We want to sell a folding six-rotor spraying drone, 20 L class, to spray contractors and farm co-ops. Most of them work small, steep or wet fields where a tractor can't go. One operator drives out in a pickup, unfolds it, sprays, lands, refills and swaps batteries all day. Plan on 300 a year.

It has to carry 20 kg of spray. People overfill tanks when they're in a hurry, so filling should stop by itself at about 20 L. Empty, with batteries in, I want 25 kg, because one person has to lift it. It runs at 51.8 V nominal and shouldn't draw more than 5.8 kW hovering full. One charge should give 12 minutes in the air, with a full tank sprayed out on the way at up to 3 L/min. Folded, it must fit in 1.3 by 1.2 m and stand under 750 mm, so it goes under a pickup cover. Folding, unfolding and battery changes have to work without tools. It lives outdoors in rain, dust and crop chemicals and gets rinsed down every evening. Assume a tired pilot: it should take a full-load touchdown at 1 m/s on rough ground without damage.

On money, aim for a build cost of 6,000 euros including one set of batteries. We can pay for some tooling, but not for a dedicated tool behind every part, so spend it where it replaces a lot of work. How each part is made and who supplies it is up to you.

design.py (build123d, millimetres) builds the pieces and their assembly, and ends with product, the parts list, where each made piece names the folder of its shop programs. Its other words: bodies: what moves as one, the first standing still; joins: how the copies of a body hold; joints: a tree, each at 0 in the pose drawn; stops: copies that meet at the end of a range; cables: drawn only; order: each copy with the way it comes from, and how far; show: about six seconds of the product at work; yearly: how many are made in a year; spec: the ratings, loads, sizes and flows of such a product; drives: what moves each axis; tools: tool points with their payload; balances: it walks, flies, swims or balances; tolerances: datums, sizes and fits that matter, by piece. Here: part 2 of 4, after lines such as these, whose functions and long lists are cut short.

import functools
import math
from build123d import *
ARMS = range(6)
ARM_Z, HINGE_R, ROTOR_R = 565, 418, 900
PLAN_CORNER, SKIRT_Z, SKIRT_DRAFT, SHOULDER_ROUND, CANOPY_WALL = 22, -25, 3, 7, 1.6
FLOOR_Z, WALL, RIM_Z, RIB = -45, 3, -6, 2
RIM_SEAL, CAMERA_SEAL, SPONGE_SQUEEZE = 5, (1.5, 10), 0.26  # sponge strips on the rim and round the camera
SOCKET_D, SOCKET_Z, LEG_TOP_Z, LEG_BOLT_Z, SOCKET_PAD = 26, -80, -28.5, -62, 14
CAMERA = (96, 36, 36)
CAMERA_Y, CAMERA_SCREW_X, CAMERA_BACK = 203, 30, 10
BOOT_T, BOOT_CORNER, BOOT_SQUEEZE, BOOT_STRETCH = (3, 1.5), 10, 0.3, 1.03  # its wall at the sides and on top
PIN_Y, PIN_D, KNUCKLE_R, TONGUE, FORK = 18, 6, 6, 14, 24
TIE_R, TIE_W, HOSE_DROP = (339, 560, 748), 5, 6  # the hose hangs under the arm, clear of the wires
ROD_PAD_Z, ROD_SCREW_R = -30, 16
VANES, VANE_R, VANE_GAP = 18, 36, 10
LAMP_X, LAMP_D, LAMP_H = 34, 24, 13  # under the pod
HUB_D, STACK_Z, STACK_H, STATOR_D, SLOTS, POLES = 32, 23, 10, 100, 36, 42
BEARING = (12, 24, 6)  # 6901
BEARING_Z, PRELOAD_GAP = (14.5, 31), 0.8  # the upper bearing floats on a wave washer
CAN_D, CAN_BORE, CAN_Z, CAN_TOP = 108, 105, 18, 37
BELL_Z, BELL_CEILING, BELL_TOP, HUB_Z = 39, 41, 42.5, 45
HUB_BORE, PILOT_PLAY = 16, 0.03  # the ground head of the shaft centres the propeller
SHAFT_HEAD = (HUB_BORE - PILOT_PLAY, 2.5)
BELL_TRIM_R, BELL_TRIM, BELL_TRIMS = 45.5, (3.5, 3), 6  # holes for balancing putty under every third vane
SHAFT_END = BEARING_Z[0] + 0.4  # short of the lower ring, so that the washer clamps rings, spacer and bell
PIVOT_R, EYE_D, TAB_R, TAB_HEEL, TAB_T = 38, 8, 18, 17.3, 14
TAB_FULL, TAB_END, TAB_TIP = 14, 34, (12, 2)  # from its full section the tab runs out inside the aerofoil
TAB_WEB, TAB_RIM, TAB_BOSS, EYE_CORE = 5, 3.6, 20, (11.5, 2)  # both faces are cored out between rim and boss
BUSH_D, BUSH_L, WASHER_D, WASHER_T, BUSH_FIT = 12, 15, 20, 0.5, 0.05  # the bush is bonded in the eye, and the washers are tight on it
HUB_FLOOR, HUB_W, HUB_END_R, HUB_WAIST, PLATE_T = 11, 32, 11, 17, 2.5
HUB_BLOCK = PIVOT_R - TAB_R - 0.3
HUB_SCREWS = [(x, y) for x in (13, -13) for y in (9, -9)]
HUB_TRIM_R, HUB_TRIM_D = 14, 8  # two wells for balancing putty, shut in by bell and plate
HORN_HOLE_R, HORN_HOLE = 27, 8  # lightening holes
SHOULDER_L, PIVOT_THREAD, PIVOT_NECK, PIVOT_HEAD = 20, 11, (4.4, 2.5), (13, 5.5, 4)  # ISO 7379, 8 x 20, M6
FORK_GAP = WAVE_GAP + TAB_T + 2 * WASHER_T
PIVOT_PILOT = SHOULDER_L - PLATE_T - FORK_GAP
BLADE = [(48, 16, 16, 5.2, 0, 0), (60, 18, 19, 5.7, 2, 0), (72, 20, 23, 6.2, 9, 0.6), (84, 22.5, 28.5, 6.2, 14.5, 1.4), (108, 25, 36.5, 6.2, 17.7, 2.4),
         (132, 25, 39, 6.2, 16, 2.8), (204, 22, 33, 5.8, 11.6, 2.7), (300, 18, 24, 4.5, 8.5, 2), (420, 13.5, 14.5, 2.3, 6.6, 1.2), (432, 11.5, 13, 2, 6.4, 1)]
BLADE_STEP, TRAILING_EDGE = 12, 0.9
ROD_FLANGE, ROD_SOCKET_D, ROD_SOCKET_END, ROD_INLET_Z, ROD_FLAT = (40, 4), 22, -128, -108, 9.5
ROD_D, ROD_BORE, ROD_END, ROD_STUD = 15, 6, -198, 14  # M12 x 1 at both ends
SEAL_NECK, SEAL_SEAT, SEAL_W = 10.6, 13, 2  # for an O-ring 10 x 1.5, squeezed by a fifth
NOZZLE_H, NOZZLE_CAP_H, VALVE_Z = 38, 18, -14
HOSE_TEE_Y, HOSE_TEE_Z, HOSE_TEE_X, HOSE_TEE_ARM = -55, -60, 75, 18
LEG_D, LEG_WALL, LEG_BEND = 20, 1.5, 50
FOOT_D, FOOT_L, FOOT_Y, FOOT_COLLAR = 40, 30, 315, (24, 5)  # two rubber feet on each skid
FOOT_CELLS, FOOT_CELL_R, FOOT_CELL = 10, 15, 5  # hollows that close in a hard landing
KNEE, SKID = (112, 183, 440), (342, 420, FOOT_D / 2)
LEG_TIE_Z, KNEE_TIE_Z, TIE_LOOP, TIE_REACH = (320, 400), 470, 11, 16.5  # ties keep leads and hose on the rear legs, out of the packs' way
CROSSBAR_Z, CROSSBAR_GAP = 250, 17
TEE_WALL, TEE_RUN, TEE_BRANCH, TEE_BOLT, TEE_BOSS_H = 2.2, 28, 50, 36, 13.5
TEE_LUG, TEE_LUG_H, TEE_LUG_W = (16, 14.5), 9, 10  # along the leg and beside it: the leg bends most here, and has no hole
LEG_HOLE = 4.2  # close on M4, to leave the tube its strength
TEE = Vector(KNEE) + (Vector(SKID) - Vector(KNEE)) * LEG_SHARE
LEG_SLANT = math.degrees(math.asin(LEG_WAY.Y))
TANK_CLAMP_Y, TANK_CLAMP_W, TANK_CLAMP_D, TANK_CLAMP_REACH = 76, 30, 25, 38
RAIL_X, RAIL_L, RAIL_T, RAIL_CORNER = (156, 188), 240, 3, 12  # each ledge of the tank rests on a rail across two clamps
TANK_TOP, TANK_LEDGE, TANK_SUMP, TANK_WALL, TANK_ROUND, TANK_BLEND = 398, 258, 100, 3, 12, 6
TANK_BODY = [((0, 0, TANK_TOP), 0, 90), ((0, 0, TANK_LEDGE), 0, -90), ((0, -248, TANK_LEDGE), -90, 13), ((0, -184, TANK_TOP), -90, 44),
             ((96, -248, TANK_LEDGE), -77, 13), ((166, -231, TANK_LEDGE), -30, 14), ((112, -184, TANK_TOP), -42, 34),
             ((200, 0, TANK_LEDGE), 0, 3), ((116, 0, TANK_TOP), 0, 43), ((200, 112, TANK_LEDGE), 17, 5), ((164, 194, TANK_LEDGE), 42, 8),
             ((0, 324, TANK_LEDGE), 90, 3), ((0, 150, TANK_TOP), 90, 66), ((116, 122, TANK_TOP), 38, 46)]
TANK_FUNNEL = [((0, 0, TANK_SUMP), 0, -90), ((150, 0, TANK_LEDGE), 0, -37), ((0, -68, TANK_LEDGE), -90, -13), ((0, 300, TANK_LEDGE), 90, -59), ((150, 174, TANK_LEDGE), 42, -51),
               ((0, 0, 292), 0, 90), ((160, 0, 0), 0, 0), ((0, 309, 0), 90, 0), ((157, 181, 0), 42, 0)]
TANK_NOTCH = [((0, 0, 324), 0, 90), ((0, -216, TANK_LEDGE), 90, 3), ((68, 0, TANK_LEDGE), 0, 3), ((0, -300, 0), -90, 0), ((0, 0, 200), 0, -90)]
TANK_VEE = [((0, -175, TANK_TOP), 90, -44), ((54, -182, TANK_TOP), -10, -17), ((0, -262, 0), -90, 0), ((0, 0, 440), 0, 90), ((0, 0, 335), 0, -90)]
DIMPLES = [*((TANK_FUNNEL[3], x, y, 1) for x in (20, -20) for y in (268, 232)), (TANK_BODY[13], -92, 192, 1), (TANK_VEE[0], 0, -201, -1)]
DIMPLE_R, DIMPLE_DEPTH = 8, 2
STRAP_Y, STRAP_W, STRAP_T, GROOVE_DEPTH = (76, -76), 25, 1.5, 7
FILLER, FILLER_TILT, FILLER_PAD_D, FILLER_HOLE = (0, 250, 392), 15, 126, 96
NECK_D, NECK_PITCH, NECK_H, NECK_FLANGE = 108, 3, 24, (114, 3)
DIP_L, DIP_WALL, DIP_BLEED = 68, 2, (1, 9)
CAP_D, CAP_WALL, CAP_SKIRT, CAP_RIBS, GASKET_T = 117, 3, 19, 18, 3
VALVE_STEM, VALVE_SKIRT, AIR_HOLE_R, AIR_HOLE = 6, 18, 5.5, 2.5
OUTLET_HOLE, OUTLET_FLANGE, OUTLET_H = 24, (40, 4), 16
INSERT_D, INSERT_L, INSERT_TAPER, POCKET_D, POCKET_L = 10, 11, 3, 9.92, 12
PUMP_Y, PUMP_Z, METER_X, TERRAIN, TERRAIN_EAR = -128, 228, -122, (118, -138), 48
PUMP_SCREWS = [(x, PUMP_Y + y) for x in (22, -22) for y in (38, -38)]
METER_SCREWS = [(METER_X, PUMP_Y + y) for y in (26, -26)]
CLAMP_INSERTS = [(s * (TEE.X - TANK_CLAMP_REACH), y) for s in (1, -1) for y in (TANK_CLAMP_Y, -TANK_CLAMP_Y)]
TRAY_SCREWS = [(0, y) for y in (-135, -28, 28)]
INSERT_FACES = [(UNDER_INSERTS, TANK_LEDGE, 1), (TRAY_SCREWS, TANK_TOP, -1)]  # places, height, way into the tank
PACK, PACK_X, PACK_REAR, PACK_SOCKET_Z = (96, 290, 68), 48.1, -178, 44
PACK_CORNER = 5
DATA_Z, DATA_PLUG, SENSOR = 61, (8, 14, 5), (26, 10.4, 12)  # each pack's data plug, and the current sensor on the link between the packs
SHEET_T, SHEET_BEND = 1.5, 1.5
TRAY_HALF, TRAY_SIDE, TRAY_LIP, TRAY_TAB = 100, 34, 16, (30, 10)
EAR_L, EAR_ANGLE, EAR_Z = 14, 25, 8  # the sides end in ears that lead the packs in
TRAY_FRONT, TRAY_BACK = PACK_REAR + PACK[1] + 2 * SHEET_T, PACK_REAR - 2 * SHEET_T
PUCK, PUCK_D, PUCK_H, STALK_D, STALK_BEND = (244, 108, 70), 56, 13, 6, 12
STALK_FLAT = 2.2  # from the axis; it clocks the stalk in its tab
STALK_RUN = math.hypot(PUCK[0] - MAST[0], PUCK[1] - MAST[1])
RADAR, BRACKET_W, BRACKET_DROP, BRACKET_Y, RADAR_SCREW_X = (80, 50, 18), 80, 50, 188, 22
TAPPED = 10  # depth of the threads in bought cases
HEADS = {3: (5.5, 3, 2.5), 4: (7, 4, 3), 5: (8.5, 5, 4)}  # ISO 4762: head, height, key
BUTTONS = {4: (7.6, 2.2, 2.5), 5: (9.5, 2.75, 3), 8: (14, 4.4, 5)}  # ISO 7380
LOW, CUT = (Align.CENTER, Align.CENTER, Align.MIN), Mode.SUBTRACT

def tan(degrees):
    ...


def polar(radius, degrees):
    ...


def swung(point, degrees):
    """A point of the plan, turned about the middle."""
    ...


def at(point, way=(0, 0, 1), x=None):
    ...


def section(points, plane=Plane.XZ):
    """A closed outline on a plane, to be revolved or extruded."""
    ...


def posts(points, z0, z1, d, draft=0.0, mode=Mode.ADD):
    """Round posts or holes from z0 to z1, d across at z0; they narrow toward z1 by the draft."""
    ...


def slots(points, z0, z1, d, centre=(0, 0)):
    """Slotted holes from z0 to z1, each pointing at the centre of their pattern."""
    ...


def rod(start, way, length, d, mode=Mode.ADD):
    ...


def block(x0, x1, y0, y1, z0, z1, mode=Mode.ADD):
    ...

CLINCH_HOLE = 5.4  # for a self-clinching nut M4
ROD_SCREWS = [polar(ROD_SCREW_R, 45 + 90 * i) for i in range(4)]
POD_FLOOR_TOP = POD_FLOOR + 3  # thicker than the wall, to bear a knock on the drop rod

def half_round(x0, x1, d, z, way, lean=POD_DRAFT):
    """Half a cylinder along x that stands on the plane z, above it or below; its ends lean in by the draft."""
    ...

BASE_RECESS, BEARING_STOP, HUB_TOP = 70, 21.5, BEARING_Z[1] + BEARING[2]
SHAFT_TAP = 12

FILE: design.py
def make_motor_shaft():
    r, low, (head, head_h) = BEARING[0] / 2, SHAFT_END, SHAFT_HEAD
    with BuildPart() as shaft:
        revolve(section([(0, low), (r - 0.5, low), (r, low + 0.5), (r, HUB_Z), (head / 2, HUB_Z), (head / 2, HUB_Z + head_h - 0.5), (head / 2 - 0.5, HUB_Z + head_h), (0, HUB_Z + head_h)]), Axis.Z)
        posts([(0, 0)], low, low + SHAFT_TAP, 5, mode=CUT)
        posts([(0, 0)], low, low + SHAFT_TAP + 2.5, 4.2, mode=CUT)
    return shaft.part


BELL_BOSS, BELL_BORE, SPACER_D = 42, BEARING[0] - 0.03, 15
BELL_TRIM_HOLES = [polar(BELL_TRIM_R, 180 / VANES + 360 * i / BELL_TRIMS) for i in range(BELL_TRIMS)]
BELL_SEAT, BELL_SKIRT = CAN_BORE - 0.06, 2.5  # the vanes' ends reach down into the magnet ring and centre it


def make_motor_bell():
    r, seat, bore, low = CAN_D / 2, BELL_SEAT / 2, BELL_BORE / 2, CAN_TOP - BELL_SKIRT
    with BuildPart() as bell:
        revolve(section([(bore, HUB_TOP), (SPACER_D / 2, HUB_TOP), (SPACER_D / 2, BELL_Z), (BELL_BOSS / 2, BELL_Z), (BELL_BOSS / 2, BELL_CEILING), (VANE_R, BELL_CEILING), (VANE_R, CAN_TOP),
                         (seat - BELL_SKIRT, CAN_TOP), (seat - BELL_SKIRT, low), (seat - 0.4, low), (seat, low + 0.4), (seat, CAN_TOP), (r, CAN_TOP), (r, BELL_TOP - 0.4), (r - 0.4, BELL_TOP),
                         (BELL_BOSS / 2 + HUB_Z - BELL_TOP, BELL_TOP), (BELL_BOSS / 2, HUB_Z), (bore + 0.5, HUB_Z), (bore, HUB_Z - 0.5)]), Axis.Z)
        with BuildSketch(Plane.XY.offset(BELL_CEILING)):
            with PolarLocations(VANE_R - 2, VANES):
                Rectangle(r, VANE_GAP, align=(Align.MIN, Align.CENTER))
        extrude(amount=low - BELL_CEILING, mode=CUT)
        posts(HUB_SCREWS, BELL_Z, HUB_Z, 4, mode=CUT)
        posts(BELL_TRIM_HOLES, CAN_TOP, CAN_TOP + BELL_TRIM[1], BELL_TRIM[0], mode=CUT)
    return bell.part


SPACER_BORE, SPACER_L = BEARING[0] + 0.2, BEARING_Z[1] - BEARING_Z[0] - BEARING[2]


def make_bearing_spacer():
    with BuildPart() as spacer:
        posts([(0, 0)], 0, SPACER_L, SPACER_D)
        posts([(0, 0)], 0, SPACER_L, SPACER_BORE, mode=CUT)
    return spacer.part


def make_stator():
    with BuildPart() as stator:
        with BuildSketch(Plane.XY.offset(STACK_Z)):
            Circle(STATOR_D / 2 - 12)
            with PolarLocations(26, 6, 30):
                Circle(5.5, mode=CUT)
            with PolarLocations(STATOR_D / 2 - 0.85, SLOTS):
                Rectangle(1.5, 6.4)
            with PolarLocations(STATOR_D / 2 - 7, SLOTS):
                Rectangle(11, 3)
            Circle(HUB_D / 2 + 0.02, mode=CUT)
        extrude(amount=STACK_H)
        with BuildSketch(Plane.XY.offset(STACK_Z - 3)):
            with PolarLocations(STATOR_D / 2 - 6.7, SLOTS):
                Rectangle(9.2, 5.8)
        extrude(amount=STACK_H + 6)
    return stator.part


def make_magnet_ring():
    with BuildPart() as ring:
        posts([(0, 0)], CAN_Z, CAN_TOP, CAN_D)
        posts([(0, 0)], CAN_Z, CAN_TOP, CAN_BORE, mode=CUT)
        with BuildSketch(Plane.XY.offset(STACK_Z)):
            with PolarLocations(STATOR_D / 2 + 0.5, POLES):
                Rectangle(2.2, 6, align=(Align.MIN, Align.CENTER))
        extrude(amount=STACK_H)
    return ring.part


def bearing_ring(bore, outside):
    with BuildPart() as ring:
        posts([(0, 0)], 0, BEARING[2], outside)
        posts([(0, 0)], 0, BEARING[2], bore, mode=CUT)
    return ring.part


DRIVE, DRIVE_TOWER = (84, 38, 16), (-30, -12, 30, 9)  # the tower of capacitors and terminals: from, to, width, top
LEAD_Z, PHASE_PLUG_Y, PHASE_PLUG, PHASE_SOCKET = 1, -8.5, (12, 16), 5


def phase_outline(less=0.0):
    """The keyed outline of the three-pole motor plug, across the arm."""
    half = PHASE_PLUG[0] / 2 - less
    return section([(-half, -half), (half, -half), (half, 0.3 * half), (0.4 * half, half), (-0.4 * half, half), (-half, 0.3 * half)], Plane.YZ.shift_origin((0, PHASE_PLUG_Y, LEAD_Z)))


def make_motor_drive():
    """It lies on its aluminium heat plate, which is bonded to the pod's floor."""
    x0, x1, width, top = DRIVE_TOWER
    with BuildPart() as drive:
        with BuildSketch(Plane.XY.offset(POD_FLOOR_TOP)):
            RectangleRounded(*DRIVE[:2], 4)
        extrude(amount=DRIVE[2])
        block(x0, x1, -width / 2, width / 2, POD_FLOOR_TOP + DRIVE[2], top)
        extrude(Pos(x1, 0, 0) * phase_outline(0.8), amount=PHASE_SOCKET, dir=(1, 0, 0))
    return drive.part


def make_phase_plug():
    with BuildPart() as plug:
        extrude(phase_outline(), amount=PHASE_PLUG[1], dir=(1, 0, 0))
        extrude(phase_outline(0.815), amount=PHASE_SOCKET, dir=(1, 0, 0), mode=CUT)
    return plug.part


def make_arm_lamp():
    """A round foot and a faceted lens."""
    with BuildPart() as lamp:
        posts([(0, 0)], 0, 5, LAMP_D)
        with BuildSketch(Plane.XY.offset(5)):
            RegularPolygon(LAMP_D / 2 - 0.5, 10)
        extrude(amount=LAMP_H - 5, taper=35)
    return lamp.part


# ---------------------------------------------------------------- propeller
PIVOTS, HUB_WELLS, HORN_HOLES = ([(x, 0), (-x, 0)] for x in (PIVOT_R, HUB_TRIM_R, HORN_HOLE_R))
PILOT_D, PLATE_EYE = EYE_D + 0.05, EYE_D + 0.1  # the shoulder bears in both, so the blade's pull never bends its thread


def hub_outline():
    with BuildSketch() as outline:
        Polygon(*[(sx * x, sy * y) for sx, sy, order in ((1, -1, 1), (1, 1, -1), (-1, 1, 1), (-1, -1, -1))
                  for x, y in [(HUB_WAIST, HUB_W / 2), (PIVOT_R + HUB_END_R, HUB_END_R - 2)][::order]], align=None)
        fillet([v for v in outline.vertices() if abs(v.X) > PIVOT_R], HUB_END_R - 1)
        fillet([v for v in outline.vertices() if abs(v.X) < HUB_BLOCK], 20)
    return outline.face()


def hub_block():
    with BuildSketch() as outline:
        RectangleRounded(2 * HUB_BLOCK, HUB_W - 4, 3)
    return outline.face()


def make_propeller_hub():
    with BuildPart() as hub:
        extrude(hub_outline(), amount=HUB_FLOOR, dir=(0, 0, 1))
        extrude(hub_block(), amount=HUB_FLOOR + FORK_GAP, dir=(0, 0, 1))
        posts([(0, 0)], 0, HUB_FLOOR + FORK_GAP, HUB_BORE, mode=CUT)
        posts(HUB_SCREWS, 0, HUB_FLOOR + FORK_GAP, 4.5, mode=CUT)
        posts(HUB_WELLS, 0, HUB_FLOOR + FORK_GAP, HUB_TRIM_D, mode=CUT)
        posts(HORN_HOLES, 0, HUB_FLOOR, HORN_HOLE, mode=CUT)
        posts(PIVOTS, 0, HUB_FLOOR, 6, mode=CUT)
        posts(PIVOTS, HUB_FLOOR, HUB_FLOOR - PIVOT_PILOT, PILOT_D, mode=CUT)
    return hub.part


def make_hub_plate():
    with BuildPart() as plate:
        extrude(hub_outline(), amount=PLATE_T, dir=(0, 0, 1))
        posts([(0, 0)], 0, PLATE_T, 12, mode=CUT)
        posts(HUB_SCREWS, 0, PLATE_T, 4.5, mode=CUT)
        posts(PIVOTS, 0, PLATE_T, PLATE_EYE, mode=CUT)
    return plate.part


def aerofoil(radius, lead, trail, thick, pitch, camber):
    """A cambered section with a blunt trailing edge, sheared to its pitch so that it draws along z."""
    chord, sides = lead + trail, []
    for way in (1, -1):
        points = []
        for s in (0, 0.03, 0.12, 0.28, 0.5, 0.75, 1):
            half = (thick - 0.3 * TRAILING_EDGE) * 1.3 * math.sqrt(s) * (1 - s) + s * TRAILING_EDGE / 2
            y = lead - s * chord
            points.append(Vector(radius - PIVOT_R, y, y * tan(pitch) + 4 * camber * s * (1 - s) + way * half))
        sides.append(points)
    steps = [0, 0.17, 0.35, 0.53, 0.71, 0.87, 1]
    return Wire([Edge.make_spline(sides[0], parameters=steps), Edge.make_line(sides[0][-1], sides[1][-1]), Edge.make_spline(sides[1][::-1], parameters=[1 - s for s in steps[::-1]])])


def blade_rows():
    """The blade's rows at even steps, on smooth curves through the given ones."""
    rates = [[(v - u) / (b[0] - a[0]) for u, v in zip(a, b)] for a, b in zip(BLADE, BLADE[1:])]
    slopes = [rates[0], *([2 * p * q / (p + q) if p * q > 0 else 0 for p, q in zip(a, b)] for a, b in zip(rates, rates[1:])), rates[-1]]
    rows = []
    for a, b, start, end in zip(BLADE, BLADE[1:], slopes, slopes[1:]):
        h = b[0] - a[0]
        for t in (step / h for step in range(0, h, BLADE_STEP)):
            rows.append([(1 + 2 * t) * (1 - t) ** 2 * u + t * (1 - t) ** 2 * h * p + t * t * (3 - 2 * t) * v + t * t * (t - 1) * h * q for u, v, p, q in zip(a, b, start, end)])
    return [*rows, BLADE[-1]]


def tab_plan(inset):
    r, tip = TAB_R - inset, TAB_TIP[0] / 2 - inset
    with BuildSketch() as plan:
        Circle(r)
        Polygon((0, -r), (TAB_FULL, -r), (TAB_END, -tip), (TAB_END, tip), (TAB_FULL, r), (0, r), align=None)
        with Locations((-TAB_HEEL + inset, 0)):  # a flat for the gate
            Rectangle(2, 2 * r, align=(Align.MAX, Align.CENTER), mode=CUT)
    return plan.face()


@functools.cache
def blade_moulding(hand):
    """A blade as it leaves the mould. A skin closes its eye until it is drilled, so that no knit line crosses the lug."""
    top, (core, skin) = TAB_T / 2, EYE_CORE
    with BuildPart() as blade:
        for way in (1, -1):
            extrude(tab_plan(0), amount=way * top, dir=(0, 0, 1), taper=1)
            extrude(section([(TAB_FULL - 4, way * top), (TAB_END, way * TAB_TIP[1] / 2), (TAB_END, way * top)]), amount=TAB_R, both=True, mode=CUT)
            extrude(Pos(0, 0, way * top) * tab_plan(TAB_RIM), amount=way * (TAB_WEB / 2 - top), dir=(0, 0, 1), taper=3, mode=CUT)
            posts([(0, 0)], way * TAB_WEB / 2, way * top, TAB_BOSS, 3)
            posts([(0, 0)], way * top, way * skin / 2, core, 1, CUT)
        add(Solid.make_loft([aerofoil(*row) for row in blade_rows()]))
        if hand < 0:
            mirror(about=Plane.XZ, mode=Mode.REPLACE)
    return blade.part


def drilled_blade(hand):
    with BuildPart() as blade:
        add(blade_moulding(hand))
        posts([(0, 0)], -TAB_T, TAB_T, BUSH_D + BUSH_FIT, mode=CUT)
    return blade.part


def make_blade_ccw():
    return drilled_blade(1)


def make_blade_cw():
    return drilled_blade(-1)


def make_blade_screw():
    (head, high, key), (neck, neck_l), tip = PIVOT_HEAD, PIVOT_NECK, SHOULDER_L + PIVOT_THREAD
    with BuildPart() as screw:
        revolve(section([(0, high), (head / 2 - 0.5, high), (head / 2, high - 0.5), (head / 2, 0), (EYE_D / 2, 0), (EYE_D / 2, -SHOULDER_L), (neck / 2, -SHOULDER_L),
                         (neck / 2, -SHOULDER_L - neck_l), (3, -SHOULDER_L - neck_l), (3, 0.5 - tip), (2.5, -tip), (0, -tip)]), Axis.Z)
        with BuildSketch(Plane.XY.offset(high)):
            RegularPolygon(key / 2, 6, major_radius=False)
        extrude(amount=-0.6 * high, mode=CUT)
    return screw.part


# ---------------------------------------------------------------- drop rod and nozzle
ROD_HOLLOW, ROD_CHAMBER = (18, 60), 26


def make_rod_socket():
    r, (flange, flange_t) = ROD_SOCKET_D / 2, ROD_FLANGE
    with BuildPart() as socket:
        revolve(section([(0, ROD_PAD_Z), (flange / 2, ROD_PAD_Z), (flange / 2, ROD_PAD_Z - flange_t), (r, ROD_PAD_Z - flange_t), (r, ROD_SOCKET_END + 2), (r - 2, ROD_SOCKET_END), (0, ROD_SOCKET_END)]), Axis.Z)
        posts([(0, 0)], ROD_PAD_Z, ROD_PAD_Z - ROD_HOLLOW[1], ROD_HOLLOW[0], mode=CUT)
        posts([(0, 0)], ROD_SOCKET_END, ROD_SOCKET_END + ROD_STUD + 2, 12, mode=CUT)
        posts([(0, 0)], ROD_SOCKET_END, ROD_SOCKET_END + ROD_CHAMBER, 11, mode=CUT)
        posts([(0, 0)], ROD_SOCKET_END, ROD_SOCKET_END + SEAL_W, SEAL_SEAT, mode=CUT)
        posts(ROD_SCREWS, ROD_PAD_Z, ROD_PAD_Z - flange_t, 3.4, mode=CUT)
        rod((-ROD_FLAT, 0, ROD_INLET_Z), (-1, 0, 0), 3, 12, CUT)
        rod((0, 0, ROD_INLET_Z), (-1, 0, 0), r, 6, CUT)
    return socket.part


def make_drop_rod():
    top, r = ROD_SOCKET_END, ROD_D / 2
    with BuildPart() as tube:
        half = [(ROD_BORE / 2, ROD_STUD), (5.3, ROD_STUD), (6, ROD_STUD - 0.7), (6, SEAL_W), (SEAL_NECK / 2, SEAL_W), (SEAL_NECK / 2, 0), (r, 0)]
        revolve(section([*((x, top + z) for x, z in half), *((x, ROD_END - z) for x, z in half[::-1])]), Axis.Z)
    return tube.part


def make_nozzle_body():
    with BuildPart() as body:
        revolve(section([(0, 0), (11.5, 0), (11.5, -NOZZLE_H + 8), (9, -NOZZLE_H + 7), (9, -NOZZLE_H - 8), (0, -NOZZLE_H - 8)]), Axis.Z)
        rod((0, 0, VALVE_Z), (-1, 0, 0), 18, 17)
        with BuildSketch(Plane.YZ.offset(-15)):  # the cap of the anti-drip valve
            with Locations((0, VALVE_Z)):
                Circle(13)
                with PolarLocations(13, 8):
                    Circle(2)
        extrude(amount=-11)
        rod((-26, 0, VALVE_Z), (-1, 0, 0), 6, 12)
        rod((-12, 0, -NOZZLE_H - 4.5), (1, 0, 0), 24, 4)  # bayonet pins
        posts([(0, 0)], 0, -ROD_STUD - 1, 12, mode=CUT)
        posts([(0, 0)], 0, -SEAL_W, SEAL_SEAT, mode=CUT)
        posts([(0, 0)], 0, -NOZZLE_H - 8, ROD_BORE, mode=CUT)
    return body.part


def make_nozzle_cap():
    with BuildPart() as cap:
        revolve(section([(9, 0), (14.5, 0), (14.5, -NOZZLE_CAP_H + 4), (11, -NOZZLE_CAP_H), (5.1, -NOZZLE_CAP_H), (5.1, -11), (7.6, -11), (7.6, -8), (9, -8)]), Axis.Z)
        for side in (1, -1):
            block(-2, 2, side * 12, side * 20, -1, -12)
        rod((-15, 0, -4.5), (1, 0, 0), 30, 4, CUT)
    return cap.part


def make_nozzle_tip():
    """The fan spreads along x. The tip is turned across the line of flight in the cap's round seat, and the cap clamps its flange."""
    end = -NOZZLE_CAP_H - 6
    with BuildPart() as tip:
        revolve(section([(3, -8), (7.5, -8), (7.5, -11), (5, -11), (5, -NOZZLE_CAP_H), (4, end), (0.6, end), (3, -12)]), Axis.Z)
        extrude(section([(-0.9, end), (0.9, end), (0, end + 2.5)], Plane.YZ), amount=6, both=True, mode=CUT)
    return tip.part


def push_fitting(hose, ports):
    """A push-in hose fitting: a barrel for each port, given as a direction and a length."""
    with BuildPart() as fitting:
        for way, length in ports:
            rod((0, 0, 0), way, length - 3, hose + 5)
            rod((0, 0, 0), way, length, hose + 3.5)
        for way, length in ports:
            rod(Vector(way) * (length - 8), way, 8, hose, CUT)
            rod((0, 0, 0), way, length, hose - 2, CUT)
    return fitting.part


def make_hose_tee():
    with BuildPart() as tee:
        add(push_fitting(8, [(way, HOSE_TEE_ARM) for way in ((1, 0, 0), (-1, 0, 0), (0, -1, 0))]))
        block(-4, 4, -3, 3, 5, FLOOR_Z - HOSE_TEE_Z - 2)
        block(-9, 9, -8, 8, FLOOR_Z - HOSE_TEE_Z - 2, FLOOR_Z - HOSE_TEE_Z)
    return tee.part


def make_hose_stud():
    with BuildPart() as stud:
        add(push_fitting(6, [((0, 0, 1), 16)]))
        posts([(0, 0)], 0, -4, 6)
        posts([(0, 0)], 0, -4, 3.5, mode=CUT)
    return stud.part


# ---------------------------------------------------------------- landing gear
LOOP = [Vector(KNEE[0], KNEE[1], ARM_Z + LEG_TOP_Z), Vector(KNEE), Vector(SKID), Vector(SKID[0], -SKID[1], SKID[2]), Vector(KNEE[0], -KNEE[1], KNEE[2]), Vector(KNEE[0], -KNEE[1], ARM_Z + LEG_TOP_Z)]
LOOP_HOLES = [Vector(KNEE[0], s * KNEE[1], ARM_Z + LEG_BOLT_Z) for s in (1, -1)]


def bent(points, radius, d, wall=0.0):
    """Rod or tube bent through the corner points."""
    edges, last = [], points[0]
    for a, b, c in zip(points, points[1:], points[2:]):
        u, v = (b - a).normalized(), (c - b).normalized()
        cut = radius * tan(u.get_angle(v) / 2)
        edges += [Edge.make_line(last, b - u * cut), Edge.make_tangent_arc(b - u * cut, u, b + v * cut)]
        last = b + v * cut
    with BuildPart() as stock:
        with BuildSketch(Plane(points[0], z_dir=points[1] - points[0])):
            Circle(d / 2)
            if wall:
                Circle(d / 2 - wall, mode=CUT)
        sweep(path=Wire([*edges, Edge.make_line(last, points[-1])]))
    return stock.part


def make_skid_loop():
    with BuildPart() as loop:
        add(bent(LOOP, LEG_BEND, LEG_D, LEG_WALL))
        for point in LOOP_HOLES:
            rod(point - Vector(LEG_D, 0, 0), (1, 0, 0), 2 * LEG_D, LEG_HOLE, CUT)
    return loop.part


def make_skid_foot():
    """It is slid along the loop from a leg's end, and grips the skid by its stretch."""
    collar, collar_l = FOOT_COLLAR
    with BuildPart() as foot:
        Cylinder(FOOT_D / 2, FOOT_L)
        fillet(foot.edges().filter_by(GeomType.CIRCLE), 2)
        Cylinder(collar / 2, FOOT_L + 2 * collar_l)
        Cylinder(LEG_D / 2 / BOOT_STRETCH, FOOT_L + 2 * collar_l, mode=CUT)
        with PolarLocations(FOOT_CELL_R, FOOT_CELLS):
            Cylinder(FOOT_CELL / 2, FOOT_L, mode=CUT)
    return foot.part


def make_leg_tie():
    """A tie round the leg, with a loop toward +x for the leads and the hose."""
    with BuildPart() as tie:
        with BuildSketch():
            Circle(LEG_D / 2 + 1)
            with Locations((TIE_REACH, 0)):
                Circle(TIE_LOOP / 2 + 1)
                Circle(TIE_LOOP / 2, mode=CUT)
            Circle(LEG_D / 2, mode=CUT)
        extrude(amount=TIE_W / 2, both=True)
    return tie.part


CROSSBAR_HALF, CROSSBAR_HOLE = TEE.Y - CROSSBAR_GAP, TEE.Y - TEE_BOLT


def make_crossbar():
    with BuildPart() as bar:
        rod((0, -CROSSBAR_HALF, 0), (0, 1, 0), 2 * CROSSBAR_HALF, LEG_D)
        rod((0, -CROSSBAR_HALF, 0), (0, 1, 0), 2 * CROSSBAR_HALF, LEG_D - 2 * LEG_WALL, CUT)
        posts([(0, CROSSBAR_HOLE), (0, -CROSSBAR_HOLE)], -LEG_D, LEG_D, 4.5, mode=CUT)
    return bar.part


TEE_GAP = 0.5
TEE_SCREWS = [swung((-TEE_LUG[1], s * TEE_LUG[0]), LEG_SLANT) for s in (1, -1)]


@functools.cache
def make_tee_half_left():
    """The crossbar runs along +x, the leg crosses at the origin. The lugs are about 9 mm deep: 2 kN in a screw puts 75 MPa on them."""
    outside, run = LEG_D + 2 * TEE_WALL, 90 + LEG_SLANT
    with BuildPart() as half:
        add(half_round(-TEE_RUN, TEE_RUN, outside, TEE_GAP, 1).rotate(Axis.Z, run))
        add(half_round(0, TEE_BRANCH, outside - 0.6, TEE_GAP, 1))
        posts([(TEE_BOLT, 0)], TEE_BOSS_H, 8, 9, -2)
        with BuildSketch(Plane.XY.offset(TEE_GAP)):
            with Locations(*[Pos(*p) * Rot(0, 0, LEG_SLANT) for p in TEE_SCREWS]):
                SlotCenterPoint((4, 0), (0, 0), TEE_LUG_W)
        extrude(amount=TEE_LUG_H - TEE_GAP, taper=1.5)
        rod((*polar(-TEE_RUN - 1, run), 0), (*polar(1, run), 0), 2 * TEE_RUN + 2, LEG_D, CUT)
        rod((0, 0, 0), (1, 0, 0), TEE_BRANCH + 1, LEG_D, CUT)
        posts([(TEE_BOLT, 0)], TEE_BOSS_H, 8, 5, 2, CUT)
        posts(TEE_SCREWS, TEE_GAP, TEE_LUG_H, 5.1, 2, CUT)
    return half.part


def make_tee_half_right():
    with BuildPart() as half:
        add(make_tee_half_left())
        mirror(about=Plane.XZ, mode=Mode.REPLACE)
    return half.part


TAB_TOP, TAB_BOTTOM, TAB_SLIT = TANK_LEDGE - RAIL_T - CROSSBAR_Z, -5, 1.5


def tank_clamp_outline():
    with BuildSketch() as outline:
        Circle(TANK_CLAMP_D / 2)
        with Locations((0, TAB_BOTTOM)):
            Rectangle(TANK_CLAMP_REACH + 8, TAB_TOP - TAB_BOTTOM, align=(Align.MAX, Align.MIN))
        fillet([v for v in outline.vertices() if v.X < 0], 1)
    return outline.face()


def make_tank_clamp():
    with BuildPart() as clamp:
        extrude(Plane.XZ * tank_clamp_outline(), amount=TANK_CLAMP_W / 2, both=True)
        rod((0, -TANK_CLAMP_W, 0), (0, 1, 0), 2 * TANK_CLAMP_W, LEG_D, CUT)
        block(-TANK_CLAMP_REACH - 9, 0, -TANK_CLAMP_W, TANK_CLAMP_W, -TAB_SLIT / 2, TAB_SLIT / 2, CUT)
        posts([(-TANK_CLAMP_REACH, 0)], TAB_BOTTOM, TAB_TOP, 5.5, mode=CUT)
    return clamp.part


def make_tank_rail():
    with BuildPart() as rail:
        with BuildSketch():
            with Locations((sum(RAIL_X) / 2, 0)):
                RectangleRounded(RAIL_X[1] - RAIL_X[0], RAIL_L, RAIL_CORNER)
        extrude(amount=RAIL_T)
        slots(CLAMP_INSERTS[:2], 0, RAIL_T, 6.5, (CLAMP_INSERTS[0][0], 0))
    return rail.part


# ---------------------------------------------------------------- tank
FILLER_AXIS = Vector(0, math.sin(math.radians(FILLER_TILT)), math.cos(math.radians(FILLER_TILT)))
FILLER_PLACE = at(FILLER, FILLER_AXIS, (1, 0, 0))


def facet_normal(bearing, rise):
    return Vector(*polar(math.cos(math.radians(rise)), bearing), math.sin(math.radians(rise)))


def dimple_centre(facet, x, y, outside):
    point, normal = Vector(facet[0]), facet_normal(*facet[1:])
    foot = Vector(abs(x), y, point.Z)
    centre = foot + Vector(0, 0, (point - foot).dot(normal) / normal.Z) + normal * outside * (DIMPLE_R - DIMPLE_DEPTH)
    return math.copysign(centre.X, x), centre.Y, centre.Z


def lump(facets, radius, grow):
    """The convex body inside the facets, its edges rounded to the radius, and grown all round."""
    core = Solid.make_box(900, 900, 900, Plane((-450, -450, -100)))
    for (x, y, z), bearing, rise in facets:
        normal = facet_normal(bearing, rise)
        for s in (1, -1) if abs(normal.X) > 1e-6 else (1,):
            way = Vector(s * normal.X, normal.Y, normal.Z)
            core = core.split(Plane(Vector(s * x, y, z) - way * radius, z_dir=way), Keep.BOTTOM)
    return core.offset_3d([], radius + grow, kind=Kind.ARC)


def strap_groove(y, grow):
    """A trough across the top and down both shoulders, which the battery strap passes through."""
    rings = []
    for across, depth in ((-26 - grow, -3), (-16 - grow / 2, GROOVE_DEPTH + grow), (16 + grow / 2, GROOVE_DEPTH + grow), (26 + grow, -3)):
        knee = TANK_BODY[8][0][0] - depth * tan(23.5)
        side = [(230, TANK_TOP + 40), (230, TANK_TOP - depth - (230 - knee) / tan(43)), (knee, TANK_TOP - depth)]
        rings.append(Wire.make_polygon([Vector(x, y + across, z) for x, z in [*side, *((-x, z) for x, z in side[::-1])]]))
    return Solid.make_loft(rings, ruled=True)


def seam(shape, a, b):
    """The edges of a shape along which the skins of a and b meet."""
    return [e for e in shape.edges() if all(body.shell().distance_to(e @ 0.5) < 0.001 for body in (a, b))]

def insert_pocket(wall):
    """An insert's pocket, or with a wall the plastic over it."""
    with BuildPart() as pocket:
        posts([(0, 0)], 0, -POCKET_L - wall, POCKET_D + 2 * wall, INSERT_TAPER)
        fillet(pocket.edges().sort_by(Axis.Z)[0], 1 + wall)
        if wall:  # the melt gathers at its foot
            posts([(0, 0)], 1 - wall, -2 - wall, POCKET_D + 2 * wall + 3, 35)
    return pocket.part


@functools.cache
def tank_body(wall=0.0):
    """The tank's outside as a solid, or with a wall the room in it."""
    with BuildPart() as tower:
        posts([(0, 0)], -wall, -105 + wall, FILLER_PAD_D - 1.5 * wall, -17)
        fillet(tower.edges().sort_by(Axis.Z)[-1], 7 - wall)
    body, notch = lump(TANK_BODY, TANK_ROUND, -wall), lump(TANK_NOTCH, 6, wall)
    with BuildPart() as tank:
        add(body)
        for bulge in (lump(TANK_FUNNEL, TANK_ROUND, -wall), FILLER_PLACE * tower.part):
            add(bulge)
            fillet(seam(tank.part, body, bulge), TANK_BLEND + wall)
        add(lump(TANK_VEE, 4, wall), mode=CUT)
        for y in STRAP_Y:
            add(strap_groove(y, wall), mode=CUT)
        for points, z, way in INSERT_FACES:
            with Locations(*[at((x, y, z), (0, 0, -way)) for x, y in points]):
                add(insert_pocket(wall), mode=CUT)
        with Locations(*[dimple_centre(*dimple) for dimple in DIMPLES]):
            Sphere(DIMPLE_R + wall, mode=CUT)
        whole = tank.part
        add(notch, mode=CUT)
        fillet(seam(tank.part, whole, notch), TANK_BLEND - wall)
    return tank.part


def make_tank():
    with BuildPart() as tank:
        add(tank_body())
        add(tank_body(TANK_WALL), mode=CUT)
        rod(Vector(FILLER) + FILLER_AXIS, -FILLER_AXIS, 6, FILLER_HOLE, CUT)
        posts([(0, 0)], TANK_SUMP - 1, TANK_SUMP + 5, OUTLET_HOLE, mode=CUT)
    return tank.part


NECK_BORE = FILLER_HOLE - 6
DIP_D = NECK_BORE + 2 * DIP_WALL


def make_filler_neck():
    r, (flange, flange_t) = NECK_D / 2, NECK_FLANGE
    with BuildPart() as neck:
        revolve(section([(NECK_BORE / 2, -DIP_L), (DIP_D / 2, -DIP_L), (DIP_D / 2, -TANK_WALL - 1), (FILLER_HOLE / 2 - 0.1, -TANK_WALL), (FILLER_HOLE / 2 - 0.1, 0), (flange / 2, 0), (flange / 2, flange_t),
                         (r - 2.6, flange_t), (r - 2.6, flange_t + 6), (r, flange_t + 6), (r, NECK_H - 2), (r - 2, NECK_H), (NECK_BORE / 2 + 3, NECK_H), (NECK_BORE / 2 + 3, 3), (NECK_BORE / 2, 0)]), Axis.Z)
        rod((0, 0, -DIP_BLEED[1]), (0, -1, 0), DIP_D, DIP_BLEED[0], CUT)
    return neck.part


CAP_SEAT = NECK_H + 0.7 * GASKET_T  # closed-cell EPDM sponge, which a hand squeezes by three tenths


CAP_RELIEF = (NECK_D + 0.4, 6)  # the thread's relief, which keeps the gasket
GASKET = (NECK_D - 14, CAP_RELIEF[0] + 0.08)


def cap_moulding():
    rim, top = CAP_SEAT - CAP_SKIRT, CAP_SEAT + CAP_WALL
    with BuildPart() as cap:
        posts([(0, 0)], rim, top, NECK_D + 2 * CAP_WALL, 1)
        fillet(cap.edges().sort_by(Axis.Z)[-1], 3)
        posts([polar(CAP_D / 2 - 2, 360 * i / CAP_RIBS) for i in range(CAP_RIBS)], rim, top - 4, 4, 1)
        posts([(0, 0)], rim, CAP_SEAT, NECK_D - 1.15 * NECK_PITCH, 0.6, CUT)
        posts([(0, 0)], CAP_SEAT, top, VALVE_STEM, mode=CUT)
        posts([polar(AIR_HOLE_R, 45 + 90 * i) for i in range(4)], CAP_SEAT, top, AIR_HOLE, mode=CUT)
    return cap.part


def make_filler_cap():
    with BuildPart() as cap:
        add(cap_moulding())
        posts([(0, 0)], CAP_SEAT - CAP_SKIRT, CAP_SEAT, NECK_D, mode=CUT)
        posts([(0, 0)], CAP_SEAT - CAP_RELIEF[1], CAP_SEAT, CAP_RELIEF[0], mode=CUT)
    return cap.part


def make_cap_gasket():
    return washer(*GASKET, GASKET_T)


def make_vent_valve():
    """The skirt lies inside the cap over its air holes: it lets air in as the tank empties, and no spray out."""
    stem, skirt = VALVE_STEM / 2, VALVE_SKIRT / 2
    with BuildPart() as valve:
        revolve(section([(0, -2), (stem, -2), (skirt, -0.5), (skirt, 0), (stem, 0), (stem, CAP_WALL), (stem + 0.6, CAP_WALL), (stem - 0.6, CAP_WALL + 2), (0, CAP_WALL + 2)]), Axis.Z)
    return valve.part


def make_outlet_bush():
    flange, flange_t = OUTLET_FLANGE
    with BuildPart() as bush:
        revolve(section([(8, TANK_WALL), (OUTLET_HOLE / 2 - 0.6, TANK_WALL), (OUTLET_HOLE / 2 - 0.1, TANK_WALL - 0.5), (OUTLET_HOLE / 2 - 0.1, 0), (flange / 2, 0), (flange / 2, -flange_t),
                         (13, -flange_t), (13, -OUTLET_H), (8, -OUTLET_H)]), Axis.Z)
    return bush.part


def make_outlet_elbow():
    with BuildPart() as elbow:
        with BuildSketch():
            RegularPolygon(11, 6, major_radius=False)
        extrude(amount=-7)
        posts([(0, 0)], 0, 12, 16)
        posts([(0, 0)], 12, 48, 13)  # mesh strainer
        posts([(0, 0)], 0, -28, 19)
        rod((0, 0, -19), (0, -1, 0), 30, 17)
        posts([(0, 0)], -23, 46, 9, mode=CUT)
        rod((0, 0, -19), (0, -1, 0), 30, 7.5, CUT)
        rod((0, -20, -19), (0, -1, 0), 10, 12, CUT)
        rod((-8, 0, 24), (1, 0, 0), 16, 7, CUT)
    return elbow.part


def make_tank_insert():
    with BuildPart() as insert:
        posts([(0, 0)], 0, -INSERT_L, INSERT_D, INSERT_TAPER)
        posts([(0, 0)], 0, -INSERT_L, 5, mode=CUT)
    return insert.part


PUMP_DROP, FOOT_T = TANK_LEDGE - PUMP_Z, 3


def make_pump():
    """The shaft runs along x; head and ports lie at -x, the feet above."""
    with BuildPart() as pump:
        with BuildSketch(Plane.YZ.offset(-62)):
            RectangleRounded(54, 52, 12)
        extrude(amount=34)
        rod((-28, 0, 0), (1, 0, 0), 58, 48)
        block(-30, 30, -45, 45, PUMP_DROP - FOOT_T, PUMP_DROP)
        block(-24, 24, -12, 12, 20, PUMP_DROP)
        rod((-62, 0, 0), (-1, 0, 0), 14, 13)
        rod((-46, 0, -26), (0, 0, -1), 14, 17)
        rod((-76, 0, 0), (1, 0, 0), 10, 8, CUT)
        rod((-46, 0, -40), (0, 0, 1), 10, 12, CUT)
        rod((30, 0, 0), (-1, 0, 0), 30, 8.1, CUT)
        slots([(x, y - PUMP_Y) for x, y in PUMP_SCREWS], PUMP_DROP - FOOT_T, PUMP_DROP, 5.5)
    return pump.part


def make_pump_rotor():
    with BuildPart() as rotor:
        revolve(section([(0, 0), (0, 4), (30.5, 4), (30.5, 23), (52, 23), (55, 20), (55, 0)], Plane.XY), Axis.X)
        with BuildSketch(Plane.YZ.offset(55)):
            with PolarLocations(13, 5):
                Circle(3.5)
        extrude(amount=-3, mode=CUT)
    return rotor.part


def make_flow_meter():
    with BuildPart() as meter:
        posts([(0, 0)], -9, PUMP_DROP, 34)
        with BuildSketch(Plane.XY.offset(PUMP_DROP)):
            SlotCenterToCenter(2 * (METER_SCREWS[0][1] - PUMP_Y), 14, rotation=90)
        extrude(amount=-FOOT_T)
        rod((-28, 0, 0), (1, 0, 0), 56, 13)
        rod((-28, 0, 0), (1, 0, 0), 56, 8, CUT)
        slots([(0, y - PUMP_Y) for _, y in METER_SCREWS], PUMP_DROP - FOOT_T, PUMP_DROP, 5.5)
    return meter.part


# ---------------------------------------------------------------- battery
TRAY_REAR, TRAY_SIDE_END, TRAY_LIP_HALF = TRAY_BACK + 10, TRAY_FRONT - 10, 80
TRAY_WINDOWS, TRAY_WINDOW = [(s * PACK_X, y) for s in (1, -1) for y in (-128, -32, 32)], (66, 50, 10)
SIDE_WINDOW_Y, SIDE_WINDOW_Z, SIDE_WINDOW = (-120, -30, 30), 19, (48, 14)
EAR_Y = TRAY_REAR + EAR_L  # the corner of the ear's bend
TRAY_SIDE_FROM = EAR_Y + 4


def angle_section(leg, high):
    """A bend of sheet as (outward, up), its outside corner at the origin: the floor runs back by leg."""
    with BuildSketch() as bend:
        Polygon((-leg, 0), (0, 0), (0, high), (-SHEET_T, high), (-SHEET_T, SHEET_T), (-leg, SHEET_T), align=None)
        corners = bend.vertices()
        fillet(corners.sort_by_distance((0, 0))[0], SHEET_BEND + SHEET_T)
        fillet(bend.vertices().sort_by_distance((-SHEET_T, SHEET_T))[0], SHEET_BEND)
    return bend.face()


def ear_plan(side):
    tip, across = Vector(TRAY_HALF, EAR_Y) + Vector(polar(EAR_L, EAR_ANGLE - 90)), Vector(polar(SHEET_T, EAR_ANGLE))
    corners = [(TRAY_HALF, EAR_Y), (TRAY_HALF - SHEET_T, EAR_Y - SHEET_T * tan(EAR_ANGLE / 2))]
    points = [(TRAY_HALF, TRAY_SIDE_FROM), corners[0], tuple(tip)[:2], tuple(tip - across)[:2], corners[1], (TRAY_HALF - SHEET_T, TRAY_SIDE_FROM)]
    with BuildSketch() as ear:
        Polygon(*[(side * x, y) for x, y in points], align=None)
        for (x, y), radius in zip(corners, (SHEET_BEND, SHEET_BEND + SHEET_T)):
            fillet(ear.vertices().sort_by_distance((side * x, y))[0], radius)
    return Plane.XY.offset(EAR_Z) * ear.face()


def make_battery_tray():
    with BuildPart() as tray:
        block(-TRAY_HALF + 10, TRAY_HALF - 10, TRAY_REAR, TRAY_SIDE_END, 0, SHEET_T)
        for s in (1, -1):
            extrude(Plane((s * TRAY_HALF, TRAY_SIDE_FROM, 0), (s, 0, 0), (0, -s, 0)) * angle_section(10, TRAY_SIDE), amount=TRAY_SIDE_END - TRAY_SIDE_FROM, dir=(0, 1, 0))
            extrude(ear_plan(s), amount=TRAY_SIDE - EAR_Z, dir=(0, 0, 1))
        extrude(Plane.YZ.offset(-TRAY_LIP_HALF).shift_origin((-TRAY_LIP_HALF, TRAY_FRONT, 0)) * angle_section(10, TRAY_LIP), amount=2 * TRAY_LIP_HALF, dir=(1, 0, 0))
        for s in (1, -1):
            extrude(Plane((s * PACK_X - TRAY_TAB[0] / 2, TRAY_BACK, 0), (0, -1, 0), (-1, 0, 0)) * angle_section(10, TRAY_TAB[1]), amount=TRAY_TAB[0], dir=(1, 0, 0))
        posts(TRAY_SCREWS[1:2], 0, SHEET_T, 6, mode=CUT)
        slots(TRAY_SCREWS[::2], 0, SHEET_T, 6)
        with BuildSketch():
            with Locations(*TRAY_WINDOWS):
                RectangleRounded(*TRAY_WINDOW)
        extrude(amount=SHEET_T, mode=CUT)
        with BuildSketch(Plane.YZ):
            with Locations(*[(y, SIDE_WINDOW_Z) for y in SIDE_WINDOW_Y]):
                SlotOverall(*SIDE_WINDOW)
        extrude(amount=TRAY_HALF, both=True, mode=CUT)
    return tray.part


PLUG, PLUG_POLE = (48, 34, 22), 12
DATA_PORT = at((0, PACK[1], DATA_Z), (0, 1, 0), (0, 0, 1))


def make_data_plug(less=0.0):
    """A sealed round plug, keyed by a flat; z = 0 is the socket's mouth."""
    d, out, inside = DATA_PLUG
    with BuildPart() as plug:
        posts([(0, 0)], -inside, out, d - 2 * less)
        block(d / 2 - 1 - less, d, -d, d, -inside, out, CUT)
    return plug.part


def make_battery_pack():
    """The origin lies under the middle of the handle end."""
    w, length, h = PACK
    with BuildPart() as pack:
        with BuildSketch(Plane.XZ) as end:
            Rectangle(w, h, align=(Align.CENTER, Align.MIN))
            fillet(end.vertices().group_by(Axis.Y)[0], 26)
            fillet(end.vertices().group_by(Axis.Y)[-1], PACK_CORNER)
        extrude(amount=-length)
        with BuildSketch(Plane.XZ):
            with Locations((0, h / 2)):
                SlotOverall(w - 16, h - 28)
        extrude(amount=-6, mode=CUT)
        with BuildSketch(Plane.XY.offset(h - 22)):  # handle
            with Locations((0, 4)):
                RectangleRounded(w - 6, 40, 16)
                RectangleRounded(w - 22, 26, 9, mode=CUT)
        extrude(amount=8)
        block(0.02 - PLUG[0] / 2, PLUG[0] / 2 - 0.02, length - 10, length, PACK_SOCKET_Z - PLUG[2] / 2, PACK_SOCKET_Z + PLUG[2] / 2, CUT)
        add(DATA_PORT * make_data_plug(0.02), mode=CUT)
    return pack.part


def make_current_sensor():
    """A potted ring on the link, with a nose for its lead."""
    outside, bore, length = SENSOR
    with BuildPart() as sensor:
        rod((-length / 2, 0, 0), (1, 0, 0), length, outside)
        posts([(0, 0)], 0, outside / 2 + 4, 7)
        rod((-length / 2, 0, 0), (1, 0, 0), length, bore, CUT)
    return sensor.part


def make_battery_strap():
    """It runs round the tray and over the packs' outer corners, and so draws the two together."""
    top, side = SHEET_T + PACK[2], PACK_X + PACK[0] / 2
    lean = math.degrees(math.atan2(TRAY_HALF - side, top - PACK_CORNER - TRAY_SIDE))
    half = [(TRAY_HALF, 0), (TRAY_HALF, TRAY_SIDE), (side - PACK_CORNER * (1 - tan(45 - lean / 2)), top)]
    with BuildPart() as strap:
        with BuildSketch(Plane.XZ) as loop:
            Polygon(*half, *[(-x, z) for x, z in half[::-1]], align=None)
            fillet(loop.vertices().group_by(Axis.Y)[0], SHEET_BEND + SHEET_T)
            fillet(loop.vertices().group_by(Axis.Y)[-1], PACK_CORNER)
            inside = loop.face()
            offset(amount=STRAP_T)
            add(inside, mode=CUT)
        extrude(amount=STRAP_W / 2, both=True)
        block(20, 56, -STRAP_W / 2 - 2, STRAP_W / 2 + 2, top + STRAP_T - 0.5, top + STRAP_T + 7)  # cam buckle
    return strap.part


# ---------------------------------------------------------------- avionics
STALK_STUD, THIN_NUT, PUCK_THREAD, FLAT_TOP = (13, 11), 3.2, 8, SKIRT_Z + 1
STALK = [Vector(0, 0, SKIRT_Z - 8), Vector(0, 0, SKIRT_Z + 13), Vector(STALK_RUN, 0, PUCK[2] - 11), Vector(STALK_RUN, 0, PUCK[2] + PUCK_THREAD - 1.5)]


def make_antenna_stalk():
    with BuildPart() as stalk:
        add(bent(STALK, STALK_BEND, STALK_D))
        block(-STALK_D, STALK_D, STALK_FLAT, STALK_D, STALK[0].Z, FLAT_TOP, CUT)
    return stalk.part


def make_antenna_puck():
    """Its compass is turned until the notch points to the nose, and a nut locks it there."""
    r = PUCK_D / 2
    with BuildPart() as puck:
        revolve(section([(0, 0), (r - 4, 0), (r, 3), (r, PUCK_H - 4), (r - 2, PUCK_H - 1.5), (r - 7, PUCK_H), (r - 9, PUCK_H - 0.6), (5, PUCK_H - 0.6), (4, PUCK_H), (0, PUCK_H)]), Axis.Z)
        extrude(section([(-2.5, r - 8), (2.5, r - 8), (0, r - 3)], Plane.XY.offset(PUCK_H - 1.5)), amount=2, dir=(0, 0, 1), mode=CUT)
        posts([(0, 0)], 0, PUCK_THREAD, STALK_D, mode=CUT)
    return puck.part


def camera_outline(grow):
    with BuildSketch() as outline:
        Rectangle(CAMERA[0] + 2 * grow, CAMERA[2] + grow, align=(Align.CENTER, Align.MIN))
        fillet(outline.vertices().group_by(Axis.Y)[-1], BOOT_CORNER - 1 + grow)
    return Plane.XZ * outline.face()


def make_camera_seal():
    """Sponge tape over the camera's top and sides, which the canopy's notch squeezes by a third."""
    with BuildPart() as tape:
        extrude(camera_outline(CAMERA_SEAL[0]), amount=CAMERA_SEAL[1], dir=(0, 1, 0))
        extrude(camera_outline(0), amount=CAMERA_SEAL[1], dir=(0, 1, 0), mode=CUT)
    return tape.part


def make_camera():
    w, d, h = CAMERA
    with BuildPart() as camera:
        extrude(Pos(0, d / 2, 0) * camera_outline(0), amount=d + CAMERA_BACK, dir=(0, -1, 0))
        rod((0, d / 2, h / 2), (0, -1, 0), 3, 18, CUT)
        rod((0, d / 2 - 3, h / 2), (0, 1, 0), 2, 10)
        for s in (1, -1):
            rod((s * 30, d / 2, h / 2), (0, -1, 0), 2, 20, CUT)
        posts([(s * CAMERA_SCREW_X, 0) for s in (1, -1)], 0, TAPPED, 4, mode=CUT)
    return camera.part


BRACKET_LEG, BRACKET_SCREW_DROP = CAMERA_Y - BRACKET_Y + 9, BRACKET_DROP - 18


def make_radar_bracket():
    """The origin lies on top, at the outside of the bend."""
    with BuildPart() as bracket:
        extrude(Plane((-BRACKET_W / 2, 0, 0), (0, -1, 0), (1, 0, 0)) * angle_section(BRACKET_LEG, BRACKET_DROP), amount=BRACKET_W, dir=(1, 0, 0))
        posts([(s * CAMERA_SCREW_X, CAMERA_Y - BRACKET_Y) for s in (1, -1)], 0, -SHEET_T, 4.5, mode=CUT)
        for s in (1, -1):
            rod((s * RADAR_SCREW_X, 0, -BRACKET_SCREW_DROP), (0, 1, 0), SHEET_T, 4.5, CUT)
    return bracket.part


def case(w, d, h, corner=4):
    """The closed case of a bought unit, standing on z = 0."""
    with BuildPart() as unit:
        with BuildSketch():
            RectangleRounded(w, d, corner)
        extrude(amount=h)
        if h > 5:
            chamfer(unit.edges().group_by(Axis.Z)[-1], 1)
    return unit.part


def make_obstacle_radar():
    with BuildPart() as radar:
        add(case(*RADAR, 8))
        posts([(s * RADAR_SCREW_X, 0) for s in (1, -1)], 0, TAPPED, 4, mode=CUT)
    return radar.part


def make_terrain_radar():
    with BuildPart() as radar:
        add(case(*RADAR, 8))
        with BuildSketch():
            SlotCenterToCenter(2 * TERRAIN_EAR, 14)
        extrude(amount=FOOT_T)
        slots([(TERRAIN_EAR, 0), (-TERRAIN_EAR, 0)], 0, FOOT_T, 5.5)
    return radar.part


# place on the hatch and size of each unit
UNITS = {"Flight controller": ((0, 0), (72, 48, 22)), "Power module": ((0, -76), (54, 34, 14)), "Bus hub": ((0, 76), (60, 34, 14)),
         "Radio receiver": ((68, 0), (38, 62, 20)), "Voltage converter": ((-68, 0), (36, 56, 16))}
PAD_T, PORT_H = 2, 8
XT90, XT30, PLUG_BOOT = (10.2, 21.6, 17), (5.2, 10.2, 11), 8
SIGNAL_PLUG, PLUG_IN = (4.6, 7, 6), 4  # across, wide and how far it stands out; how far it goes in
FRONT, REAR, LEFT, RIGHT = (0, 1), (0, -1), (-1, 0), (1, 0)
# Every lead on the hatch ends in a keyed plug that is pulled from above, before the hatch is lifted; plugs and leads drop through its slots.
# A socket lies in a side, so far along it, or in the top, at a place
PORTS = {"Flight controller": {"motor 1": (FRONT, 22), "motor 2": (FRONT, 8), "motor 3": (FRONT, -12), "motor 4": (REAR, -24), "motor 5": (REAR, -12), "motor 6": (REAR, 24),
                               "meter": (REAR, 0), "pump": (REAR, 12), "power": (None, (-10, -14)), "hub": (None, (0, 14)), "radio": (None, (26, -14))},
         "Power module": {"controller": (None, (-10, 4))},
         "Bus hub": {"pack 2": (FRONT, -24), "antenna 2": (FRONT, -16), "sensor": (FRONT, -8), "radar": (FRONT, 0), "antenna 1": (FRONT, 8), "pack 1": (FRONT, 16), "camera": (FRONT, 24),
                     "terrain": (RIGHT, -7), "radio": (RIGHT, 7), "converter": (LEFT, 7), "controller": (None, (0, -4))},
         "Radio receiver": {"hub": (FRONT, -8), "controller": (None, (0, -18))},
         "Voltage converter": {"hub": (FRONT, 8)}}
INLETS = {"Power module": (14, 4), "Voltage converter": (0, -16)}  # XT30 sockets in their tops


def socket_place(name, lead):
    """The mouth of a socket in its unit; z points out of it."""
    (w, d, h), (side, along) = UNITS[name][1], PORTS[name][lead]
    if not side:
        return Pos(*along, PAD_T + h)
    return at((side[0] * w / 2 + abs(side[1]) * along, side[1] * d / 2 + abs(side[0]) * along, PAD_T + PORT_H), (*side, 0), (0, 0, 1))


def inlet_place(name):
    return Pos(*INLETS[name], PAD_T + UNITS[name][1][2] - XT30[2] / 2) * Rot(0, 0, 90)


def keyed(size, z0, z1, less=0.0, mode=Mode.ADD, place=Location()):
    """The keyed outline of a connector."""
    w, d, key = size[0] / 2 - less, size[1] / 2 - less, size[0] * 0.3
    outline = section([(-w, -d), (w, -d), (w, d - key), (w - key + less, d), (-w + key - less, d), (-w, d - key)], Plane.XY.offset(z0))
    extrude(place * outline, amount=z1 - z0, dir=Plane(place).z_dir, mode=mode)


def make_deck_unit(name):
    """A unit with its sockets, and the foam pad that it is sold with."""
    w, d, h = UNITS[name][1]
    with BuildPart() as unit:
        add(case(w - 6, d - 6, PAD_T))
        add(Pos(0, 0, PAD_T) * case(w, d, h))
        if name == "Radio receiver":  # its fan
            posts([(0, 8)], PAD_T + h, PAD_T + h - 3, 28, mode=CUT)
            posts([(0, 8)], PAD_T + h - 3, PAD_T + h, 11)
        for lead in PORTS[name]:
            keyed(SIGNAL_PLUG, -PLUG_IN, 0, 0.015, CUT, socket_place(name, lead))
        if name in INLETS:
            keyed(XT30, XT30[2] / 2, XT30[2], 0.8, place=inlet_place(name))
    return unit.part


def make_signal_plug():
    with BuildPart() as plug:
        keyed(SIGNAL_PLUG, -PLUG_IN, SIGNAL_PLUG[2])
    return plug.part


def make_socket(size):
    with BuildPart() as socket:
        keyed(size, 0, size[2] / 2)
        keyed(size, size[2] / 2, size[2], 0.8)
    return socket.part


def make_plug(size):
    with BuildPart() as plug:
        keyed(size, size[2] / 2, size[2] + PLUG_BOOT)
        keyed(size, size[2] / 2, size[2], 0.815, CUT)
    return plug.part


TERMINAL_W, TERMINAL_H, LUG_T, LUG_L, LUG_D = 16, 12, 2, 28, 10


def make_battery_terminal():
    with BuildPart() as terminal:
        Box(TERMINAL_W, TERMINAL_W, TERMINAL_H, align=LOW)
        posts([(0, 0)], 0, TERMINAL_H, 8, mode=CUT)
    return terminal.part


def make_cable_lug():
    with BuildPart() as lug:
        with BuildSketch():
            SlotCenterPoint((0, 4), (0, 8), TERMINAL_W - 1)
            Circle(4.2, mode=CUT)
        extrude(amount=LUG_T)
        rod((0, LUG_L, LUG_D / 2), (0, -1, 0), 16, LUG_D)
    return lug.part


def make_terminal_cap():
    """A rubber hood that is pushed over terminal, lug and screw."""
    inside, high = TERMINAL_W / 2 - 0.1, TERMINAL_H + 8
    with BuildPart() as cap:
        block(-inside - 1.5, inside + 1.5, -inside - 1.5, inside + 1.5, 0, high + 1.5)
        block(-inside, inside, -inside, inside, 0, high, CUT)
        block(0.3 - inside, inside - 0.3, 0, TERMINAL_W, 0, TERMINAL_H + LUG_T, CUT)
    return cap.part


def make_battery_plug():
    with BuildPart() as plug:
        block(-PLUG[0] / 2, PLUG[0] / 2, 0, PLUG[1], -PLUG[2] / 2, PLUG[2] / 2)
    return plug.part


def make_grommet(hole, wall=WALL, lip=2.5):
    r, bore = hole / 2, hole / 2 - 0.7 * lip
    with BuildPart() as grommet:
        revolve(section([(bore, -1.5), (r + lip, -1.5), (r + lip, 0), (r, 0), (r, wall), (r + lip, wall), (r + lip, wall + 1.5), (bore, wall + 1.5)]), Axis.Z)
    return grommet.part


# ---------------------------------------------------------------- standard parts
def screw(d, length, button=False):
    head, high, key = (BUTTONS if button else HEADS)[d]
    top = [(0.4 * head / 2 + 0.4, high), (0.8 * head / 2, 0.62 * high), (head / 2, 0.15 * high)] if button else [(head / 2 - 0.3, high), (head / 2, high - 0.3)]
    with BuildPart() as bolt:
        revolve(section([(0, high), *top, (head / 2, 0), (d / 2, 0), (d / 2, -length + 0.5), (d / 2 - 0.5, -length), (0, -length)]), Axis.Z)
        with BuildSketch(Plane.XY.offset(high)):
            RegularPolygon(key / 2, 6, major_radius=False)
        extrude(amount=-0.55 * high, mode=CUT)
    return bolt.part


def tapping_screw(length):
    with BuildPart() as bolt:
        revolve(section([(0, 2.4), (1.8, 2.4), (2.75, 1.4), (2.75, 0), (1.45, 0), (1.45, -length + 2.3), (0.3, -length), (0, -length)]), Axis.Z)
        block(-1.4, 1.4, -0.35, 0.35, 1.2, 2.4, CUT)
        block(-0.35, 0.35, -1.4, 1.4, 1.2, 2.4, CUT)
    return bolt.part


def nut(d, flats, high, collar=0.0):
    with BuildPart() as body:
        with BuildSketch():
            RegularPolygon(flats / 2, 6, major_radius=False)
        extrude(amount=high)
        if collar:
            posts([(0, 0)], high, high + collar, flats - 0.4, 15)
        posts([(0, 0)], 0, high + collar, d, mode=CUT)
    return body.part


def washer(bore, outside, thick):
    with BuildPart() as ring:
        posts([(0, 0)], 0, thick, outside)
        posts([(0, 0)], 0, thick, bore, mode=CUT)
    return ring.part


def make_clinch_nut():
    with BuildPart() as body:
        posts([(0, 0)], 0, 2, 7.9)
        posts([(0, 0)], 0, -0.9, CLINCH_HOLE)
        posts([(0, 0)], -0.9, 2, 4, mode=CUT)
    return body.part


def make_o_ring(bore=10, cord=1.5):
    with BuildPart() as ring:
        Torus((bore + cord) / 2, cord / 2)
    return ring.part


def make_hinge_pin():
    with BuildPart() as pin:
        posts([(0, 0)], 0, FORK, PIN_D)
        chamfer(pin.edges().filter_by(GeomType.CIRCLE), 0.6)
    return pin.part


# ---------------------------------------------------------------- where things stand
BODY = Pos(0, 0, ARM_Z)
ARM = [Rot(0, 0, 60 * k) * BODY for k in ARMS]
HINGE = [a * Pos(HINGE_R, 0, 0) for a in ARM]
POD = [a * Pos(ROTOR_R, 0, 0) for a in ARM]
PROP = [p * Rot(0, 0, 90) for p in POD]
PIVOT = [[p * Rot(0, 0, 180 * j) * Pos(PIVOT_R, 0, 0) for j in (0, 1)] for p in PROP]
SIDES = [Location(), Rot(0, 0, 180)]
FLIP = Rot(180, 0, 0)
